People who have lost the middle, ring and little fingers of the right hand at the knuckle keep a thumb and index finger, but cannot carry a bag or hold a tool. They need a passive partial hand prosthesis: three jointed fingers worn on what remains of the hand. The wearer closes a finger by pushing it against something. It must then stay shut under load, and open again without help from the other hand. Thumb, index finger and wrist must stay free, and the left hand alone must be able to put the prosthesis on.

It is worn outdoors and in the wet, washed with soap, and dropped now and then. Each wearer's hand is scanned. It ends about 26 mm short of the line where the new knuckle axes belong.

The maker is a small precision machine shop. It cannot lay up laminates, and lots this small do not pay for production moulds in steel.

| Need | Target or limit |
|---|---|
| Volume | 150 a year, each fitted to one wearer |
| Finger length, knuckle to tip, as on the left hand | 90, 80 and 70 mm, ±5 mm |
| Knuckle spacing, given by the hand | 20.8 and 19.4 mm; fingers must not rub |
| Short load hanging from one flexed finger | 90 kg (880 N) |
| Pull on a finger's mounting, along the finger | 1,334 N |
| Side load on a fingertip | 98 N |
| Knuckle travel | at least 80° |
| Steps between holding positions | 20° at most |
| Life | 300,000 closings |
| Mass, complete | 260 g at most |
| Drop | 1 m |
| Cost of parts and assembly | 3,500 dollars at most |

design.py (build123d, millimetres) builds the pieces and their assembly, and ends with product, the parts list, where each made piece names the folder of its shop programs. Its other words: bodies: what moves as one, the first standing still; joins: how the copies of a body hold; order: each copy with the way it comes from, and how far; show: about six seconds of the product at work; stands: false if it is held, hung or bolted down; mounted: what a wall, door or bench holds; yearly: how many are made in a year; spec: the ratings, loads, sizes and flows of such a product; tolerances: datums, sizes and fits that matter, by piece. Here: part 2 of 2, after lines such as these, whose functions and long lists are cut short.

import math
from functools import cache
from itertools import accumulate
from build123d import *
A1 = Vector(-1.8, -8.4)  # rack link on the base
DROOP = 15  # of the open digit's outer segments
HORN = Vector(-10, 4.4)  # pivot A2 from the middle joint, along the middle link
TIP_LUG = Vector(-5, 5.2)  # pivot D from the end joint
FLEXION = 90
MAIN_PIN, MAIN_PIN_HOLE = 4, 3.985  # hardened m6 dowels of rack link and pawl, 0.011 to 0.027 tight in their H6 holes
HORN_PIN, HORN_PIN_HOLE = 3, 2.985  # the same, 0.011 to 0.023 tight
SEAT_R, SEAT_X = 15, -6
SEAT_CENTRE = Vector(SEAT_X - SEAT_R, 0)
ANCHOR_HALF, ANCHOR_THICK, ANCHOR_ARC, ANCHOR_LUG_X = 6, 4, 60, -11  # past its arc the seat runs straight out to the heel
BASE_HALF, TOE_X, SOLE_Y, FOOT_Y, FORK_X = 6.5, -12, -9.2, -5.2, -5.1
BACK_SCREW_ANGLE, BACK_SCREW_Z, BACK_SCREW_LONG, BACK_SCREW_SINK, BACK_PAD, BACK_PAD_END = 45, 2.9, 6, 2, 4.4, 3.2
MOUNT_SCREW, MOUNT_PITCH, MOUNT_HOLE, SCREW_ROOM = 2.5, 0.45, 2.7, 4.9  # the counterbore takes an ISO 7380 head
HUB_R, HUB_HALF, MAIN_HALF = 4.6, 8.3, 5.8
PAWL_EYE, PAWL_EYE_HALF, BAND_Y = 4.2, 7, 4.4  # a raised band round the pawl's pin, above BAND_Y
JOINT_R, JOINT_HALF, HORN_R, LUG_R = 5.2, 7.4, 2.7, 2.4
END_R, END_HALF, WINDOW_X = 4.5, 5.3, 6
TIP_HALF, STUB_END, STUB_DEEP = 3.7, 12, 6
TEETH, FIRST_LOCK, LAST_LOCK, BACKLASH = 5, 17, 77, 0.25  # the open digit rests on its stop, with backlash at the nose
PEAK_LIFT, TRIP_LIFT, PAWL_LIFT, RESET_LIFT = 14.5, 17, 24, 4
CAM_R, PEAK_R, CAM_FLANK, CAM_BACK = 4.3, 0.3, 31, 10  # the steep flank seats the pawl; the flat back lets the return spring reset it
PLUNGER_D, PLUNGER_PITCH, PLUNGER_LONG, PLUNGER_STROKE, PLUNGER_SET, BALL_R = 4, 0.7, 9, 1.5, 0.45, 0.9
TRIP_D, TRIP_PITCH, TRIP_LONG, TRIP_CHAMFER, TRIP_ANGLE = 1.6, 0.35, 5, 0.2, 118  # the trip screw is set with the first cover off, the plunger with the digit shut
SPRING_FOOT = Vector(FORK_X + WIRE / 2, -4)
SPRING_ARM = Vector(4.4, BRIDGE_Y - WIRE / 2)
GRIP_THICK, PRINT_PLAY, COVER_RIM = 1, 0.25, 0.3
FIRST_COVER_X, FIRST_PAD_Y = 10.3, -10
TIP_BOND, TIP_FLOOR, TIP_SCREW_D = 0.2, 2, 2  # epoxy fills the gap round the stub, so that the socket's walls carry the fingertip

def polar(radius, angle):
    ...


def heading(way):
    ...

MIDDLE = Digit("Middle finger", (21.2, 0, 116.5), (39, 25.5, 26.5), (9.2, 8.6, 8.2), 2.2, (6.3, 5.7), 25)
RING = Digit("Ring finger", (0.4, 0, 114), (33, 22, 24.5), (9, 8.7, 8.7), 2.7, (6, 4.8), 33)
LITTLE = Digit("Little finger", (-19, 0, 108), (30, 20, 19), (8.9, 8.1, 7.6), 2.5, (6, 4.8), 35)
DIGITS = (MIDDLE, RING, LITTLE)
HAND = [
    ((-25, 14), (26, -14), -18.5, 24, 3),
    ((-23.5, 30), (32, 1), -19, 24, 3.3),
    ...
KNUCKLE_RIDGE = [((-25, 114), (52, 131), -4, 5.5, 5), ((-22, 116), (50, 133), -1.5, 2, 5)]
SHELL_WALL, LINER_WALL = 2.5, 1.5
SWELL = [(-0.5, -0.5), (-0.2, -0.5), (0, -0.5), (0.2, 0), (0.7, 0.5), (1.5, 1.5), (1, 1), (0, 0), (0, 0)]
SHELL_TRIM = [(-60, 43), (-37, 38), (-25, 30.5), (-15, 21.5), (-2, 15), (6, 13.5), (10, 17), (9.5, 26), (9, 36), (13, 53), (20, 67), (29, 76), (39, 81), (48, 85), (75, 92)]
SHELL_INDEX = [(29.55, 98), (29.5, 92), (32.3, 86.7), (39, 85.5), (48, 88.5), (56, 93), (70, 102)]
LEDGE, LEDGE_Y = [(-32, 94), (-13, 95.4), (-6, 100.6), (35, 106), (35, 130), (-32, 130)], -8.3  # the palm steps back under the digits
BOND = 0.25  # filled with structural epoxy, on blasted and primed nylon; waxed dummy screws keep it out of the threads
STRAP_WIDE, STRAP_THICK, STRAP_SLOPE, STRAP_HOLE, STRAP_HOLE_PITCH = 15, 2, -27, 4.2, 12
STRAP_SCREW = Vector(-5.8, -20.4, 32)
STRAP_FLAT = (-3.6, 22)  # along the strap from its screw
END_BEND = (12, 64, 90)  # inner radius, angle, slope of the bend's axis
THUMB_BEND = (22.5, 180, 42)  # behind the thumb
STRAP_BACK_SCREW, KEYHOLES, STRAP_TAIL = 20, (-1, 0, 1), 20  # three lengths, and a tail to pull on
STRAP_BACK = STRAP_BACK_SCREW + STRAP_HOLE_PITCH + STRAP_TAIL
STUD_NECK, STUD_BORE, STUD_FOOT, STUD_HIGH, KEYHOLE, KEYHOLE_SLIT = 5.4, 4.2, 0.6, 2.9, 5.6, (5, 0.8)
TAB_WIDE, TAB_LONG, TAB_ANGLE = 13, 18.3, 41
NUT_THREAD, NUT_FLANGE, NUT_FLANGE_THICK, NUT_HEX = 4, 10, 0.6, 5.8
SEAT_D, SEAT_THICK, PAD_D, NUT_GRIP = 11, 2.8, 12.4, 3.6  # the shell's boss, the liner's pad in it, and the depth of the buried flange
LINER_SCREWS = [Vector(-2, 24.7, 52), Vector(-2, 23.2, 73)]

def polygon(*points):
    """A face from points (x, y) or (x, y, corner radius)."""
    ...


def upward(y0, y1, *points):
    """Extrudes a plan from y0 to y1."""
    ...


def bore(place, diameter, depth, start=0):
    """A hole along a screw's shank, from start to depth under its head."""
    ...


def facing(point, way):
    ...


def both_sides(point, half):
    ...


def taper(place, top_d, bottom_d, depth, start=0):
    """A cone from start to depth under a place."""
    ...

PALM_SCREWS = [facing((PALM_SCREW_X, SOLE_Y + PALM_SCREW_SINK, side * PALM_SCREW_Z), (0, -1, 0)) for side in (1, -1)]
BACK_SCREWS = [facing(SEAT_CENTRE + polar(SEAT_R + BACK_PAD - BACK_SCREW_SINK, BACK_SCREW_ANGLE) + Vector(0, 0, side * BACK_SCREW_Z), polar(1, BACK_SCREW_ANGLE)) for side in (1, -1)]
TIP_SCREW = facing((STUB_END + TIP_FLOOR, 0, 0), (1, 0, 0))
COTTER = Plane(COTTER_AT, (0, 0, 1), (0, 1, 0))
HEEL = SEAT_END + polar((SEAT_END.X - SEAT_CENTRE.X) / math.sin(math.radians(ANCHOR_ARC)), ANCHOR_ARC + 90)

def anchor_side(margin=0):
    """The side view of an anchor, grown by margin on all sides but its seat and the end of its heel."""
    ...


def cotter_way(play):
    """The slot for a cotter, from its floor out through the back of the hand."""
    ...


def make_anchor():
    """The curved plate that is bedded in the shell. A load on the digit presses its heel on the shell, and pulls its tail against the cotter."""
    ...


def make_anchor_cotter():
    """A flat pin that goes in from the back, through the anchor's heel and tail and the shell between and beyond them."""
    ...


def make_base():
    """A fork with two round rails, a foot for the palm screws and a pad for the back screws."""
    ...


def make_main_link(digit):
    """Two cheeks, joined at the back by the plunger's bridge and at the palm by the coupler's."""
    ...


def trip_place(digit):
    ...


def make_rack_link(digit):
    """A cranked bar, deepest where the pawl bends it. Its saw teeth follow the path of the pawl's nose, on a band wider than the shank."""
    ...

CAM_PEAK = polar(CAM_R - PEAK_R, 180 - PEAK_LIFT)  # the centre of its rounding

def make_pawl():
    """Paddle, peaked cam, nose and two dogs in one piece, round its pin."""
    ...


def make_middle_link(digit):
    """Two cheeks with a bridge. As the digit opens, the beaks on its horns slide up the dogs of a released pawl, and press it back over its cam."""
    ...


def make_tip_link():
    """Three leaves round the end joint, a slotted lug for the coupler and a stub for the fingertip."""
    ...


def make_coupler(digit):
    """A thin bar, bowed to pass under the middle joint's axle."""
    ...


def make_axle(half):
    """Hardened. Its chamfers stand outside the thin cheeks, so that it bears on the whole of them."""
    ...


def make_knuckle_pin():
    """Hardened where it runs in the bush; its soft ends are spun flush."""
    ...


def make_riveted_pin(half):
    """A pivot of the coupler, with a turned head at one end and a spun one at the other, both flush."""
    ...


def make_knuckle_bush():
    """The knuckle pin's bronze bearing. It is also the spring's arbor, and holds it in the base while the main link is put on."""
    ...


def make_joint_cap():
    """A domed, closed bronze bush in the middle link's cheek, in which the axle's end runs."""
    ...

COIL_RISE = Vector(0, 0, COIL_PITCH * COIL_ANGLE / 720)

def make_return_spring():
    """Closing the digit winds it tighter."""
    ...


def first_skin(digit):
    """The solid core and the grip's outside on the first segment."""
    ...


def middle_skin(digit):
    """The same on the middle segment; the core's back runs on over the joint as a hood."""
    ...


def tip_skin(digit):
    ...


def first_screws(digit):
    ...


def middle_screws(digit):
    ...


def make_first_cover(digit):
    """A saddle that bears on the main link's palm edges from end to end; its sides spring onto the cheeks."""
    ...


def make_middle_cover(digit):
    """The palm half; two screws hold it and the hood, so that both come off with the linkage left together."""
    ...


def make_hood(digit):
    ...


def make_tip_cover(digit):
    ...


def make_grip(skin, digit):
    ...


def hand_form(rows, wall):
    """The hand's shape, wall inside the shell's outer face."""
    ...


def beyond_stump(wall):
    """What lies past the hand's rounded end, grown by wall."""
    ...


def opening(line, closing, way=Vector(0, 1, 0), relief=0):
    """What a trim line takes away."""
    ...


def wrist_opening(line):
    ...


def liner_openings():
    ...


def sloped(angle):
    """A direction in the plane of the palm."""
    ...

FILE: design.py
def wound(start, way, bend, angle):
    """The strap's inner centre line after that angle of a slanting bend: its place, its direction and the way out."""
    radius, _, slope = bend
    axis = sloped(slope)
    side = (way - axis * way.dot(axis)).normalized()
    turn = Axis((0, 0, 0), Vector(0, -1, 0).cross(side))
    out = Vector(0, -1, 0).rotate(turn, angle)
    lead = (radius + STRAP_THICK / 2) * math.radians(angle) * way.dot(axis) / way.dot(side)
    return Plane(start + (out + Vector(0, 1, 0)) * radius + axis * lead, way.rotate(turn, angle), out)


STRAP_WAY = sloped(STRAP_SLOPE)
STRAP_BENDS = [(STRAP_SCREW + STRAP_WAY * STRAP_FLAT[0], -STRAP_WAY, END_BEND), (STRAP_SCREW + STRAP_WAY * STRAP_FLAT[1], STRAP_WAY, THUMB_BEND)]
STRAP_ON_BACK = wound(*STRAP_BENDS[1], THUMB_BEND[1])
STRAP_SEATS = [facing(STRAP_SCREW, (0, -1, 0)), STRAP_ON_BACK.location * Pos(STRAP_BACK_SCREW, 0, -STUD_FOOT)]
LINER_SEATS = [facing(point, (0, 1, 0)) for point in LINER_SCREWS]
NUT_SEATS = STRAP_SEATS + LINER_SEATS


@cache
def liner_outside():
    """With a flat pad round each of its anchors."""
    return hand_form(HAND, SHELL_WALL) - beyond_stump(0) + [bore(p, PAD_D, 3 * SEAT_THICK, SEAT_THICK) for p in NUT_SEATS]


@cache
def liner_inside(wall=LINER_WALL):
    """The wearer's hand."""
    return hand_form(HAND, SHELL_WALL + wall) - beyond_stump(wall)


def hexagon(place, flats, depth):
    with BuildSketch(mode=Mode.PRIVATE) as section:
        RegularPolygon(flats / 2, 6, major_radius=False)
    return place * Solid.extrude(section.face(), (0, 0, -depth))


def nut_rooms():
    return [hexagon(p, NUT_HEX, NUT_GRIP) + bore(p, NUT_FLANGE, NUT_GRIP + NUT_FLANGE_THICK, NUT_GRIP) for p in NUT_SEATS]


def digit_room(digit):
    """The pocket for an anchor, and the room in front of it for the base and the main link."""
    with BuildPart(mode=Mode.PRIVATE) as room:
        with BuildSketch(mode=Mode.PRIVATE) as front:
            with BuildLine():
                seat = CenterArc(SEAT_CENTRE, SEAT_R - 0.3, 0, ANCHOR_ARC)
                Polyline(seat @ 1, HEEL - Vector(0, 0.3), (HEEL.X, 30), (20, 30), (20, -20), ((seat @ 0).X, -20), seat @ 0)
            make_face()
        extrude(front.sketch, HUB_HALF + 0.5, dir=(0, 0, -1))
        extrude(front.sketch, HUB_HALF + (5 if digit is LITTLE else 0.5), dir=(0, 0, 1))
        add(upward(-20, 20, (4, HUB_HALF), (7, digit.pads[0] + 0.5), (20, digit.pads[0] + 0.5)))  # clears the first pad
        extrude(anchor_side(BOND), ANCHOR_HALF + BOND, both=True)
        add(cotter_way(BOND))  # the cotter stands on its floor, and epoxy fills the rest
        add(upward(-20, FOOT_Y + 0.5, (TOE_X - 0.5, BASE_HALF + 0.6, 2.4), (ANCHOR_LUG_X + 1, BASE_HALF + 0.6), (0, HUB_HALF)))
        if digit is MIDDLE:  # its toe's pocket runs out toward the index finger
            extrude(polygon((TOE_X - 0.5, -20), (0, -20), (0, FOOT_Y + 0.5), (TOE_X - 0.5, FOOT_Y + 0.5)), HUB_HALF + 1, dir=(0, 0, -1))
    return room.part


@cache
def make_shell():
    """The rigid frame."""
    with BuildPart() as shell:
        add(hand_form([(a, b, palm - more[0], back + more[1], power) for (a, b, palm, back, power), more in zip(HAND, SWELL)] + KNUCKLE_RIDGE, 0))
        add([taper(p, SEAT_D, 2 * SEAT_D, 2 * SEAT_THICK) for p in NUT_SEATS])
        add(liner_outside(), mode=Mode.SUBTRACT)
        add(wrist_opening(SHELL_TRIM), mode=Mode.SUBTRACT)
        add(opening(SHELL_INDEX, [(70, 150), (SHELL_INDEX[0][0], 150)]), mode=Mode.SUBTRACT)
        extrude(Plane.XZ.offset(-LEDGE_Y) * polygon(*LEDGE), 10, mode=Mode.SUBTRACT)
        add([digit.at * digit_room(digit) for digit in DIGITS], mode=Mode.SUBTRACT)
        add([hexagon(p, NUT_HEX + PRINT_PLAY, NUT_GRIP) for p in NUT_SEATS], mode=Mode.SUBTRACT)
    return shell.part


@cache
def make_liner():
    with BuildPart() as liner:
        add(liner_outside())
        for cut in liner_openings():
            add(cut, mode=Mode.SUBTRACT)
        add(liner_inside(), mode=Mode.SUBTRACT)
        add(nut_rooms(), mode=Mode.SUBTRACT)
    return liner.part


NUT_LONG = NUT_GRIP - 0.2  # the screw squeezes the silicone by the difference, and seats on the nut


@cache
def make_liner_anchor():
    """An M4 nut. Its flange is buried in the liner, and its hexagon keys into the shell."""
    with BuildPart() as nut:
        Cylinder(NUT_FLANGE / 2, NUT_FLANGE_THICK, align=(Align.CENTER, Align.CENTER, Align.MAX))
        add(hexagon(Pos(Z=NUT_LONG), NUT_HEX, NUT_LONG))
        Hole(NUT_THREAD / 2)
    return nut.part


@cache
def make_strap_stud():
    """A neck under a button head; the strap's keyhole is buttoned over it with one hand."""
    with BuildPart() as stud:
        Cylinder(NUT_FLANGE / 2, STUD_FOOT, align=(Align.CENTER, Align.CENTER, Align.MIN))
        Cylinder(STUD_NECK / 2, STUD_HIGH, align=(Align.CENTER, Align.CENTER, Align.MIN))
        Hole(STUD_BORE / 2)
    return stud.part


def strap_section(start, way, bend, angle):
    """The strap cut along the axis of a bend."""
    frame, axis = wound(start, way, bend, angle), sloped(bend[2])
    half = axis * (STRAP_WIDE / 2 / way.cross(axis).length)
    inner, outer = frame.origin, frame.origin + frame.z_dir * STRAP_THICK
    return [inner - half, inner + half, outer + half, outer - half]


@cache
def make_strap():
    end, thumb = STRAP_BENDS
    with BuildPart() as strap:
        palm = Face(Wire.make_polygon(strap_section(*end, 0)[:2] + strap_section(*thumb, 0)[1::-1]))
        extrude(palm, STRAP_THICK, dir=(0, -1, 0))
        for start, way, bend in STRAP_BENDS:
            add(Solid.make_loft([Wire.make_polygon(strap_section(start, way, bend, bend[1] * k / 12)) for k in range(13)]))
        a, b = sorted((STRAP_ON_BACK.to_local_coords(p) for p in strap_section(*thumb, THUMB_BEND[1])[:2]), key=lambda p: p.Y)
        extrude(STRAP_ON_BACK * polygon((a.X, a.Y), (STRAP_BACK, a.Y, 6), (STRAP_BACK, b.Y, 6), (b.X, b.Y)), STRAP_THICK)
        spare = math.degrees((STRAP_HOLE_PITCH + STRAP_FLAT[0]) * STRAP_WAY.X / (END_BEND[0] + STRAP_THICK / 2))
        holes = [STRAP_SEATS[0], Pos(STRAP_WAY * STRAP_HOLE_PITCH) * STRAP_SEATS[0], wound(*end, spare).location]
        add([bore(p, STRAP_HOLE, 1, -3) for p in holes], mode=Mode.SUBTRACT)
        with BuildSketch(Plane(STRAP_SEATS[1])):
            with Locations(*((k * STRAP_HOLE_PITCH, 0) for k in KEYHOLES)):
                Circle(KEYHOLE / 2)
                Rectangle(*KEYHOLE_SLIT, align=(Align.MAX, Align.CENTER))
        extrude(amount=STUD_HIGH, mode=Mode.SUBTRACT)
    return strap.part


@cache
def make_pull_tab():
    with BuildPart() as tab:
        extrude(polygon((-3, -TAB_WIDE / 2, 5), (TAB_LONG - 3, -TAB_WIDE / 2 + 1, 2), (TAB_LONG - 3, TAB_WIDE / 2 - 1, 2), (-3, TAB_WIDE / 2, 5)), STRAP_THICK)
    return tab.part


# Bought parts


@cache
def make_screw(d, length, head_d, head_high, dome, key, lobed=False):
    with BuildPart() as screw:
        Cylinder(head_d / 2, head_high, align=(Align.CENTER, Align.CENTER, Align.MIN))
        fillet(screw.edges().sort_by(Axis.Z)[-1], dome)
        Cylinder(d / 2, length, align=(Align.CENTER, Align.CENTER, Align.MAX))
        chamfer(screw.edges().sort_by(Axis.Z)[0], 0.12 * d)
        with BuildSketch(Plane.XY.offset(head_high)):
            if lobed:
                Circle(key / 2)
                with PolarLocations(0.54 * key, 6):
                    Circle(0.18 * key, mode=Mode.SUBTRACT)
            else:
                RegularPolygon(key / 2, 6, major_radius=False)
        extrude(amount=-0.55 * head_high, mode=Mode.SUBTRACT)
    return screw.part


@cache
def make_button_screw(length, d=4, head_d=7.6, head_high=2.2, key=2.5):
    with BuildPart() as screw:
        with BuildSketch(Plane.XZ):
            with BuildLine():
                shank = Polyline((0.2 * head_d, head_high), (0, head_high), (0, -length), (0.38 * d, -length), (d / 2, 0.12 * d - length), (d / 2, 0), (head_d / 2, 0), (head_d / 2, 0.15 * head_high))
                RadiusArc(shank @ 1, shank @ 0, -0.55 * head_d)
            make_face()
        revolve()
        with BuildSketch(Plane.XY.offset(head_high)):
            RegularPolygon(key / 2, 6, major_radius=False)
        extrude(amount=-0.6 * head_high, mode=Mode.SUBTRACT)
    return screw.part


@cache
def make_trip_screw():
    with BuildPart() as screw:
        Cylinder(TRIP_D / 2, TRIP_LONG, align=(Align.CENTER, Align.CENTER, Align.MAX))
        chamfer(screw.edges().sort_by(Axis.Z)[0], TRIP_CHAMFER)
        with BuildSketch():
            RegularPolygon(0.35, 6, major_radius=False)
        extrude(amount=-1.5, mode=Mode.SUBTRACT)
    return screw.part


@cache
def make_cover_screw(d=2, length=4, head_d=4.5, key=1.3):
    with BuildPart() as screw:
        with BuildSketch(Plane.XZ):
            Polygon((0, 0), (0, -length), (0.4 * d, -length), (d / 2, 0.1 * d - length), (d / 2, (d - head_d) / 2), (head_d / 2, 0), align=None)
        revolve()
        with BuildSketch():
            RegularPolygon(key / 2, 6, major_radius=False)
        extrude(amount=-0.8, mode=Mode.SUBTRACT)
    return screw.part


@cache
def make_dowel(d, length):
    with BuildPart() as pin:
        Cylinder(d / 2, length, align=(Align.CENTER, Align.CENTER, Align.MIN))
        chamfer(pin.edges().filter_by(GeomType.CIRCLE), d / 10)
    return pin.part


@cache
def make_plunger():
    """A slotted M4 spring plunger along x, its mouth at the origin."""
    with BuildPart() as plunger:
        with BuildSketch(Plane.YZ):
            Circle(PLUNGER_D / 2)
        extrude(amount=-PLUNGER_LONG)
        chamfer(plunger.edges().filter_by(GeomType.CIRCLE), 0.5)
        with BuildSketch(Plane.YZ):
            Circle(BALL_R + 0.02)
        extrude(amount=-BALL_R - 2 * PLUNGER_STROKE, mode=Mode.SUBTRACT)
        with BuildSketch(Plane.YZ.offset(-PLUNGER_LONG)):
            Rectangle(0.6, 2 * PLUNGER_D)
        extrude(amount=0.8, mode=Mode.SUBTRACT)
    return plunger.part


@cache
def make_plunger_ball():
    """The plunger's ball-ended pin."""
    with BuildPart() as ball:
        with BuildSketch():
            with BuildLine():
                Polyline((BALL_R, 0), (-2 * PLUNGER_STROKE, 0), (-2 * PLUNGER_STROKE, BALL_R), (0, BALL_R))
                CenterArc((0, 0), BALL_R, 0, 90)
            make_face()
        revolve(axis=Axis.X)
    return ball.part


BALL_X = CAM_PEAK.X + CAM_PEAK.Y * math.tan(math.radians(CAM_FLANK)) - (BALL_R + PEAK_R) / math.cos(math.radians(CAM_FLANK))
PLUNGER_FRONT = BALL_X + BALL_R - PLUNGER_STROKE + PLUNGER_SET

if __name__ == "__main__":
    dowel = lambda d, length: Pos(Z=-length / 2) * make_dowel(d, length)
    assembly = Compound(children=[
        Location() * make_shell(),  # Shell-1
        Location() * make_liner(),  # Liner-1
        Location() * make_strap(),  # Strap-1
        wound(*STRAP_BENDS[1], TAB_ANGLE).location * Pos(Z=STRAP_THICK) * Rot(Z=-100) * make_pull_tab(),  # Pull tab-1
        *[p * Pos(Z=-NUT_GRIP) * make_liner_anchor() for p in NUT_SEATS],  # Liner anchor
        STRAP_SEATS[0] * Pos(Z=STRAP_THICK) * make_button_screw(6),  # Strap screw-1
        STRAP_SEATS[1] * make_strap_stud(),  # Strap stud-1
        STRAP_SEATS[1] * Pos(Z=STUD_HIGH) * make_button_screw(6),  # Stud screw-1
        *[p * make_button_screw(4) for p in LINER_SEATS],  # Liner screw
        *[d.at * make_anchor() for d in DIGITS],  # Anchor
        *[d.at * COTTER.location * make_anchor_cotter() for d in DIGITS],  # Anchor cotter
        *[d.at * make_base() for d in DIGITS],  # Base
        *[d.at * p * make_button_screw(6, MOUNT_SCREW, 4.7, 1.4, 1.5) for d in DIGITS for p in PALM_SCREWS],  # Palm screw
        *[d.at * p * make_screw(MOUNT_SCREW, BACK_SCREW_LONG, 4.5, 2.5, 0.3, 2.4, lobed=True) for d in DIGITS for p in BACK_SCREWS],  # Back screw
        *[d.at * make_return_spring() for d in DIGITS],  # Return spring
        *[d.at_pawl * make_pawl() for d in DIGITS],  # Pawl
        *[d.at_pawl * Pos(X=PLUNGER_FRONT) * make_plunger() for d in DIGITS],  # Plunger
        *[d.at_pawl * Pos(X=BALL_X) * make_plunger_ball() for d in DIGITS],  # Plunger ball
        *[d.at * trip_place(d) * make_trip_screw() for d in DIGITS],  # Trip screw
        *[d.at_tip * make_tip_link() for d in DIGITS],  # Tip link
        *[d.at * make_knuckle_bush() for d in DIGITS],  # Knuckle bush
        *[d.at * make_knuckle_pin() for d in DIGITS],  # Knuckle pin
        *[d.at * Pos(A1) * dowel(MAIN_PIN, 12) for d in DIGITS],  # Rack pin
        *[d.at_pawl * dowel(MAIN_PIN, 14) for d in DIGITS],  # Pawl pin
        *[d.at * Pos(d.a2) * dowel(HORN_PIN, 14) for d in DIGITS],  # Horn pin
        *[d.at * Pos(d.b2) * make_riveted_pin(MAIN_HALF) for d in DIGITS],  # Coupler pin
        *[d.at_tip * Pos(TIP_LUG) * make_riveted_pin(TIP_HALF) for d in DIGITS],  # Tip pin
        *[d.at_middle * make_axle(JOINT_HALF) for d in DIGITS],  # Middle axle
        *[d.at_tip * make_axle(END_HALF) for d in DIGITS],  # End axle
        *[d.at_middle * p * make_joint_cap() for d in DIGITS for p in both_sides(Vector(), JOINT_HALF) + both_sides(Vector(d.second, 0), END_HALF)],  # Joint cap
        *[p * make_cover_screw() for d in DIGITS for p in [d.at * q for q in first_screws(d)] + [d.at_middle * q for q in middle_screws(d)]],  # Cover screw
        *[d.at_tip * TIP_SCREW * make_screw(TIP_SCREW_D, 5, 3.8, 2, 0.2, 1.5) for d in DIGITS],  # Tip screw
        MIDDLE.at * make_main_link(MIDDLE),  # Middle finger main link-1
        MIDDLE.at * make_rack_link(MIDDLE),  # Middle finger rack link-1
        MIDDLE.at_middle * make_middle_link(MIDDLE),  # Middle finger middle link-1
        MIDDLE.at_middle * make_coupler(MIDDLE),  # Middle finger coupler-1
        MIDDLE.at * make_first_cover(MIDDLE),  # Middle finger first cover-1
        MIDDLE.at * make_grip(first_skin, MIDDLE),  # Middle finger first grip-1
        MIDDLE.at_middle * make_middle_cover(MIDDLE),  # Middle finger middle cover-1
        MIDDLE.at_middle * make_hood(MIDDLE),  # Middle finger hood-1
        MIDDLE.at_middle * make_grip(middle_skin, MIDDLE),  # Middle finger middle grip-1
        MIDDLE.at_tip * make_tip_cover(MIDDLE),  # Middle finger tip cover-1
        MIDDLE.at_tip * make_grip(tip_skin, MIDDLE),  # Middle finger tip grip-1
        RING.at * make_main_link(RING),  # Ring finger main link-1
        RING.at * make_rack_link(RING),  # Ring finger rack link-1
        RING.at_middle * make_middle_link(RING),  # Ring finger middle link-1
        RING.at_middle * make_coupler(RING),  # Ring finger coupler-1
        RING.at * make_first_cover(RING),  # Ring finger first cover-1
        RING.at * make_grip(first_skin, RING),  # Ring finger first grip-1
        RING.at_middle * make_middle_cover(RING),  # Ring finger middle cover-1
        RING.at_middle * make_hood(RING),  # Ring finger hood-1
        RING.at_middle * make_grip(middle_skin, RING),  # Ring finger middle grip-1
        RING.at_tip * make_tip_cover(RING),  # Ring finger tip cover-1
        RING.at_tip * make_grip(tip_skin, RING),  # Ring finger tip grip-1
        LITTLE.at * make_main_link(LITTLE),  # Little finger main link-1
        LITTLE.at * make_rack_link(LITTLE),  # Little finger rack link-1
        LITTLE.at_middle * make_middle_link(LITTLE),  # Little finger middle link-1
        LITTLE.at_middle * make_coupler(LITTLE),  # Little finger coupler-1
        LITTLE.at * make_first_cover(LITTLE),  # Little finger first cover-1
        LITTLE.at * make_grip(first_skin, LITTLE),  # Little finger first grip-1
        LITTLE.at_middle * make_middle_cover(LITTLE),  # Little finger middle cover-1
        LITTLE.at_middle * make_hood(LITTLE),  # Little finger hood-1
        LITTLE.at_middle * make_grip(middle_skin, LITTLE),  # Little finger middle grip-1
        LITTLE.at_tip * make_tip_cover(LITTLE),  # Little finger tip cover-1
        LITTLE.at_tip * make_grip(tip_skin, LITTLE),  # Little finger tip grip-1
    ])


def copies(name, digit, each=1):
    """The names of a digit's copies of a piece that all digits share."""
    first = DIGITS.index(digit) * each + 1
    return [f"{name}-{first + k}" for k in range(each)]

def mechanism(digit):
    """One digit's share of the product."""
    own = lambda name: f"{digit.name} {name}-1"
    one = lambda name: copies(name, digit)[0]
    called = lambda name: f"{digit.name.lower()} {name}"
    at = lambda point, frame=digit.at: list((frame * Pos(Vector(point))).position)
    way = lambda angle, length=1: [0, polar(length, angle).Y, polar(length, angle).X]
    put = lambda names, origin, travel=25: {"put": names if isinstance(names, list) else [names], "from": origin, "travel": travel}
    hinge = lambda name, on, moves, point, **more: {"name": called(name), "type": "hinge", "on": on, "moves": moves, "at": point, "axis": right, **more}
    left, right, palm, back = [-1, 0, 0], [1, 0, 0], [0, -1, 0], [0, 1, 0]
    main, rack, pawl, ball, middle, coupler, tip = map(called, ("first segment", "rack", "pawl", "ball", "second segment", "coupler", "tip"))
    caps, screws = copies("Joint cap", digit, 4), copies("Cover screw", digit, 4)
    covered = lambda part: {"group": called(f"{part} pad"), "steps": [{"put": [own(f"{part} cover")]}, {"put": [own(f"{part} grip")], "in_place": "poured"}]}
    pad = lambda part: "@" + called(f"{part} pad")
    return {
        "bodies": {
            main: [own("main link"), own("first cover"), own("first grip"), one("Plunger"), one("Knuckle pin"), one("Pawl pin"), one("Coupler pin"), one("Middle axle"), *screws[:2]],
            rack: [own("rack link"), one("Trip screw")],
            pawl: [one("Pawl")],
            ball: [one("Plunger ball")],
            middle: [own("middle link"), own("middle cover"), own("hood"), own("middle grip"), one("Horn pin"), *caps, *screws[2:]],
            coupler: [own("coupler")],
            tip: [one("Tip link"), own("tip cover"), own("tip grip"), one("Tip pin"), one("End axle"), one("Tip screw")],
        },
        "joins": [
            [one("Anchor"), "Shell-1", "glue"],
            [one("Anchor cotter"), "Shell-1", "glue"],
            *([one(pin), own("main link"), "press"] for pin in ("Pawl pin", "Middle axle")),
            *([one(pin), own("main link"), "stake"] for pin in ("Knuckle pin", "Coupler pin")),
            *([one(pin), one("Base"), "press"] for pin in ("Rack pin", "Knuckle bush")),
            [one("Horn pin"), own("middle link"), "press"],
            [one("End axle"), one("Tip link"), "press"],
            [one("Tip pin"), one("Tip link"), "stake"],
            [own("tip cover"), one("Tip link"), "glue"],
            *([cap, own("middle link"), "press"] for cap in caps),
            *([own(f"{part} grip"), own(f"{part} cover"), "overmould"] for part in ("first", "middle", "tip")),
        ],
        "joints": [
            hinge("knuckle", "socket", main, at((0, 0)), range=[0, FLEXION], holds_by=[one("Pawl"), own("rack link")]),
            # The loops limit these four: the middle joint closes about 69 degrees, the end joint about 47
            hinge("middle joint", main, middle, at(digit.b3)),
            hinge("end joint", middle, tip, at((0, 0), digit.at_tip)),
            hinge("rack pivot", "socket", rack, at(A1)),
            hinge("coupler pivot", main, coupler, at(digit.b2)),
            hinge("pawl pivot", main, pawl, at(digit.pawl), axis=left, range=[0, PAWL_LIFT]),
            {"name": called("detent"), "type": "slide", "on": main, "moves": ball, "at": at((BALL_X, 0), digit.at_pawl), "axis": [0, 0, -1], "range": [0, PLUNGER_STROKE]},
        ],
        "stops": [
            {"joint": called("knuckle"), "at": 0, "between": [own("middle link"), own("main link")]},
            {"joint": called("knuckle"), "at": FLEXION, "between": [own("main link"), one("Base")]},
        ],
        "loops": [
            {"between": [rack, middle], "at": at(digit.a2), "axis": right},
            {"between": [coupler, tip], "at": at(TIP_LUG, digit.at_tip), "axis": right},
        ],
        "followers": [
            # Past its cam's peak the plunger holds the pawl up instead, until the beaks press it down
            {"joint": called("pawl pivot"), "between": [one("Pawl"), own("rack link"), one("Trip screw")], "toward": -1},
            {"joint": called("detent"), "between": [one("Plunger ball"), one("Pawl")], "toward": -1},
        ],
        "springs": [{"copy": one("Return spring"), "from": ["socket", at(SPRING_FOOT + COIL_RISE)], "to": [main, at(SPRING_ARM - COIL_RISE)]}],
        "carries": [{"on": [own("first grip")], "newtons": 880, "way": back}],
        "loads": [{"on": own("tip grip"), "newtons": 98, "way": right}, {"on": one("Base"), "newtons": 1334, "way": way(0)}],
        "tools": [{"on": own("first grip"), "at": at(((FIRST_COVER_X + digit.cover_end) / 2, -8.5)), "payload_kg": 90}],
        "order": [
            *map(covered, ("first", "middle", "tip")),
            {"group": called("rack"), "steps": [{"put": [own("rack link")]}, put(one("Trip screw"), way(TRIP_ANGLE + 180), 10)]},
            {"group": called("tip"), "steps": [{"put": [one("Tip link")]}, put(own("coupler"), way(180)), put(one("Tip pin"), right)]},
            {"group": called("base"), "steps": [{"put": [one("Return spring")]}, put(one("Base"), way(180)), put(one("Knuckle bush"), left)]},
            {"group": called("digit"), "steps": [
                {"put": [own("main link")]},
                put([one("Plunger"), one("Plunger ball")], way(180)),
                put("@" + called("rack"), way(heading(digit.a2 - A1)), 50),
                put(one("Pawl"), way(70)),
                put(one("Pawl pin"), left),
                put("@" + called("tip"), way(12 - DROOP), 45),
                put(one("Coupler pin"), right),
                put(own("middle link"), way(90 - DROOP)),
                put([one("Horn pin"), one("Middle axle"), one("End axle")], left),
                put(caps[::2], left),
                put(caps[1::2], right),
                put("@" + called("base"), way(180)),  # with the spring wound by its preload
                put(one("Knuckle pin"), left),
                put(one("Rack pin"), left),
                put(pad("first"), palm),
                put(own("hood"), way(90 - DROOP)),
                put(pad("middle"), way(-90 - DROOP)),
                put(pad("tip"), way(-DROOP)),
                put(one("Tip screw"), way(-DROOP)),
                put(screws[::2], left),
                put(screws[1::2], right),
            ]},
            put(one("Anchor"), way(0), 35),
            put(one("Anchor cotter"), back, 35),
            put("@" + called("digit"), way(0), 35),
            put(copies("Palm screw", digit, 2), palm, 10),
            put(copies("Back screw", digit, 2), way(BACK_SCREW_ANGLE), 12),
        ],
    }


def made(name, material, finish, **more):
    return {name: {"folder": name.lower().replace(" ", "_"), "material": material, "finish": finish, **more}}


def hardened_dowel(d, length):
    return {"bought": f"hardened stainless dowel pin {d} x {length}, m6, to ISO 8734 in C1", "material": "stainless steel 420", "finish": "stainless steel", "grams": round(0.006 * d**2 * length, 2)}


def dowel_hole(centre, d, half):
    """The band of a hole in two cheeks, whose dowel stays in by its fit."""
    return {"general": "ISO 2768-fH", "features": [{"at": [centre.X, centre.Y, side * (half - 1)], "d": d, "size": "H6"} for side in (1, -1)]}


def gathered(key):
    return [item for digit in DIGITS for item in mechanism(digit)[key]]


def closed(middle, ring, little):
    return {f"{digit.name.lower()} knuckle": angle for digit, angle in zip(DIGITS, (middle, ring, little))}


def lifted(angle):
    return {f"{digit.name.lower()} pawl pivot": angle for digit in DIGITS}


LINK_METAL = ("aluminium 7075-T6", "aluminium")  # hard anodised
HARD_STEEL = ("stainless steel 420", "stainless steel")
COVER, GRIP = ("PA12", "#3b4246 plastic"), ("silicone", "#5c676c rubber")
SIZED = {
    "main link": LINK_METAL, "middle link": LINK_METAL, "rack link": HARD_STEEL, "coupler": ("stainless spring steel 301", "stainless steel"),
    "first cover": COVER, "middle cover": COVER, "hood": COVER, "tip cover": COVER, "first grip": GRIP, "middle grip": GRIP, "tip grip": GRIP,
}
PLUNGER = "stainless spring plunger M4 x 9 with a ball-ended pin, stroke 1.5, light spring 2 to 7 N, thread lock"
NUTS = [f"Liner anchor-{k + 1}" for k in range(len(NUT_SEATS))]

product = {
    "name": "Three-finger ratcheting partial hand prosthesis",
    "yearly": 150,
    "pieces": {
        **made("Shell", "PA12", "#2c363d plastic"),
        **made("Liner", "silicone", "#7f939b rubber"),
        # Strap and tab are polyester harness webbing coated with matt TPU, which is washable and holds about 900 N at a hole
        **made("Strap", "fabric", "#252c2f rubber"),
        **made("Pull tab", "fabric", "#252c2f rubber"),
        **made("Liner anchor", "stainless steel 303", "stainless steel"),
        **made("Strap stud", "stainless steel 303", "stainless steel"),
        **made("Anchor", *LINK_METAL),
        **made("Anchor cotter", *LINK_METAL),
        **made("Base", *LINK_METAL),
        **made("Tip link", *LINK_METAL),
        **made("Pawl", *HARD_STEEL),
        **made("Knuckle pin", *HARD_STEEL, set=True),
        **made("Coupler pin", "phosphor bronze", "bronze", set=True),
        **made("Tip pin", "phosphor bronze", "bronze", set=True),
        **made("Return spring", "stainless spring steel 301", "stainless steel"),
        **made("Middle axle", *HARD_STEEL),
        **made("End axle", *HARD_STEEL),
        **made("Joint cap", "phosphor bronze", "bronze"),
        **made("Knuckle bush", "phosphor bronze", "bronze"),
        **{k: v for digit in DIGITS for name, stuff in SIZED.items() for k, v in made(f"{digit.name} {name}", *stuff).items()},
        "Strap screw": {"bought": "ISO7380 M4x6 A2, thread lock", "finish": "stainless steel"},
        "Stud screw": {"bought": "ISO7380 M4x6 A2, thread lock", "finish": "stainless steel"},
        "Liner screw": {"bought": "ISO7380 M4x4 A2, thread lock", "finish": "stainless steel"},
        "Palm screw": {"bought": "ISO7380 M2.5x6 A4-100, thread lock", "finish": "stainless steel"},
        "Tip screw": {"bought": "ISO4762 M2x5 A2, thread lock", "finish": "stainless steel"},
        "Cover screw": {"bought": "ISO10642 M2x4 A2, thread lock", "finish": "stainless steel"},
        "Back screw": {"bought": "six-lobe socket cap screw M2.5 x 6, T8, to ISO 14579 in A4-100, thread lock", "material": "stainless steel 316", "finish": "stainless steel", "grams": 0.48,
                       "threads": [{"male": True, "d": MOUNT_SCREW, "pitch": MOUNT_PITCH, "from": [0, 0, 0], "to": [0, 0, -BACK_SCREW_LONG]}]},
        "Trip screw": {"bought": "ISO4026 M1.6x5 A2, locking patch", "finish": "stainless steel"},
        "Rack pin": hardened_dowel(MAIN_PIN, 12),
        "Pawl pin": hardened_dowel(MAIN_PIN, 14),
        "Horn pin": hardened_dowel(HORN_PIN, 14),
        "Plunger": {"bought": PLUNGER, "material": "stainless steel 303", "finish": "stainless steel", "grams": 0.5,
                    "threads": [{"male": True, "d": PLUNGER_D, "pitch": PLUNGER_PITCH, "from": [0, 0, 0], "to": [-PLUNGER_LONG, 0, 0]}]},
        "Plunger ball": {"bought": PLUNGER, "material": "stainless steel 420", "finish": "stainless steel", "grams": 0.07},
    },
    "bodies": {"socket": ["Shell-1"], **{k: v for digit in DIGITS for k, v in mechanism(digit)["bodies"].items()}},
    "joins": [["Pull tab-1", "Strap-1", "sew"], *(["Liner-1", nut, "overmould"] for nut in NUTS), *gathered("joins")],
    **{key: gathered(key) for key in ("joints", "stops", "loops", "followers", "springs", "carries", "tools")},
    "order": [
        {"put": ["Shell-1"]},
        *gathered("order"),
        {"put": NUTS[:1], "from": [0, 1, 0], "travel": 8},
        {"put": NUTS[1:], "from": [0, -1, 0], "travel": 8},
        {"put": ["Liner-1"], "from": [0.3, 0, -1], "travel": 120},
        {"put": ["Liner screw-1", "Liner screw-2"], "from": [0, 1, 0], "travel": 10},
        {"put": ["Strap stud-1"], "from": [0, 1, 0], "travel": 10},
        {"group": "strap", "steps": [{"put": ["Strap-1"]}, {"put": ["Pull tab-1"], "from": [0, -1, 0], "travel": 20}]},
        {"put": ["@strap"], "from": [0, 0, -1], "travel": 80},  # it is wrapped round
        {"put": ["Strap screw-1"], "from": [0, -1, 0], "travel": 10},
        {"put": ["Stud screw-1"], "from": [0, 1, 0], "travel": 10},
    ],
    "show": [
        {"move": closed(0, 0, LAST_LOCK), "seconds": 1},
        {"move": closed(0, LAST_LOCK, LAST_LOCK), "seconds": 1},
        {"move": closed(LAST_LOCK, LAST_LOCK, LAST_LOCK), "seconds": 1},
        {"move": closed(FLEXION, FLEXION, FLEXION), "seconds": 1.5},
        {"move": lifted(PAWL_LIFT), "seconds": 0.3},
        {"move": {**closed(25, 25, 25), **lifted(PAWL_LIFT)}, "seconds": 1},
        {"move": {**closed(0, 0, 0), **lifted(0)}, "seconds": 0.4},
    ],
    "tolerances": {
        "Base": dowel_hole(A1, MAIN_PIN_HOLE, BASE_HALF),
        **{f"{d.name} main link": dowel_hole(d.pawl, MAIN_PIN_HOLE, PAWL_EYE_HALF) for d in DIGITS},
        **{f"{d.name} middle link": dowel_hole(HORN, HORN_PIN_HOLE, JOINT_HALF) for d in DIGITS},
    },
    "stands": False,
    "mounted": ["Shell-1", "Liner-1"],  # worn on the hand
    "spec": {
        "grams": 205,
        "loads": gathered("loads"),
        "use": "held, wet, outdoor",
        "drop_mm": 1000,
    },
}
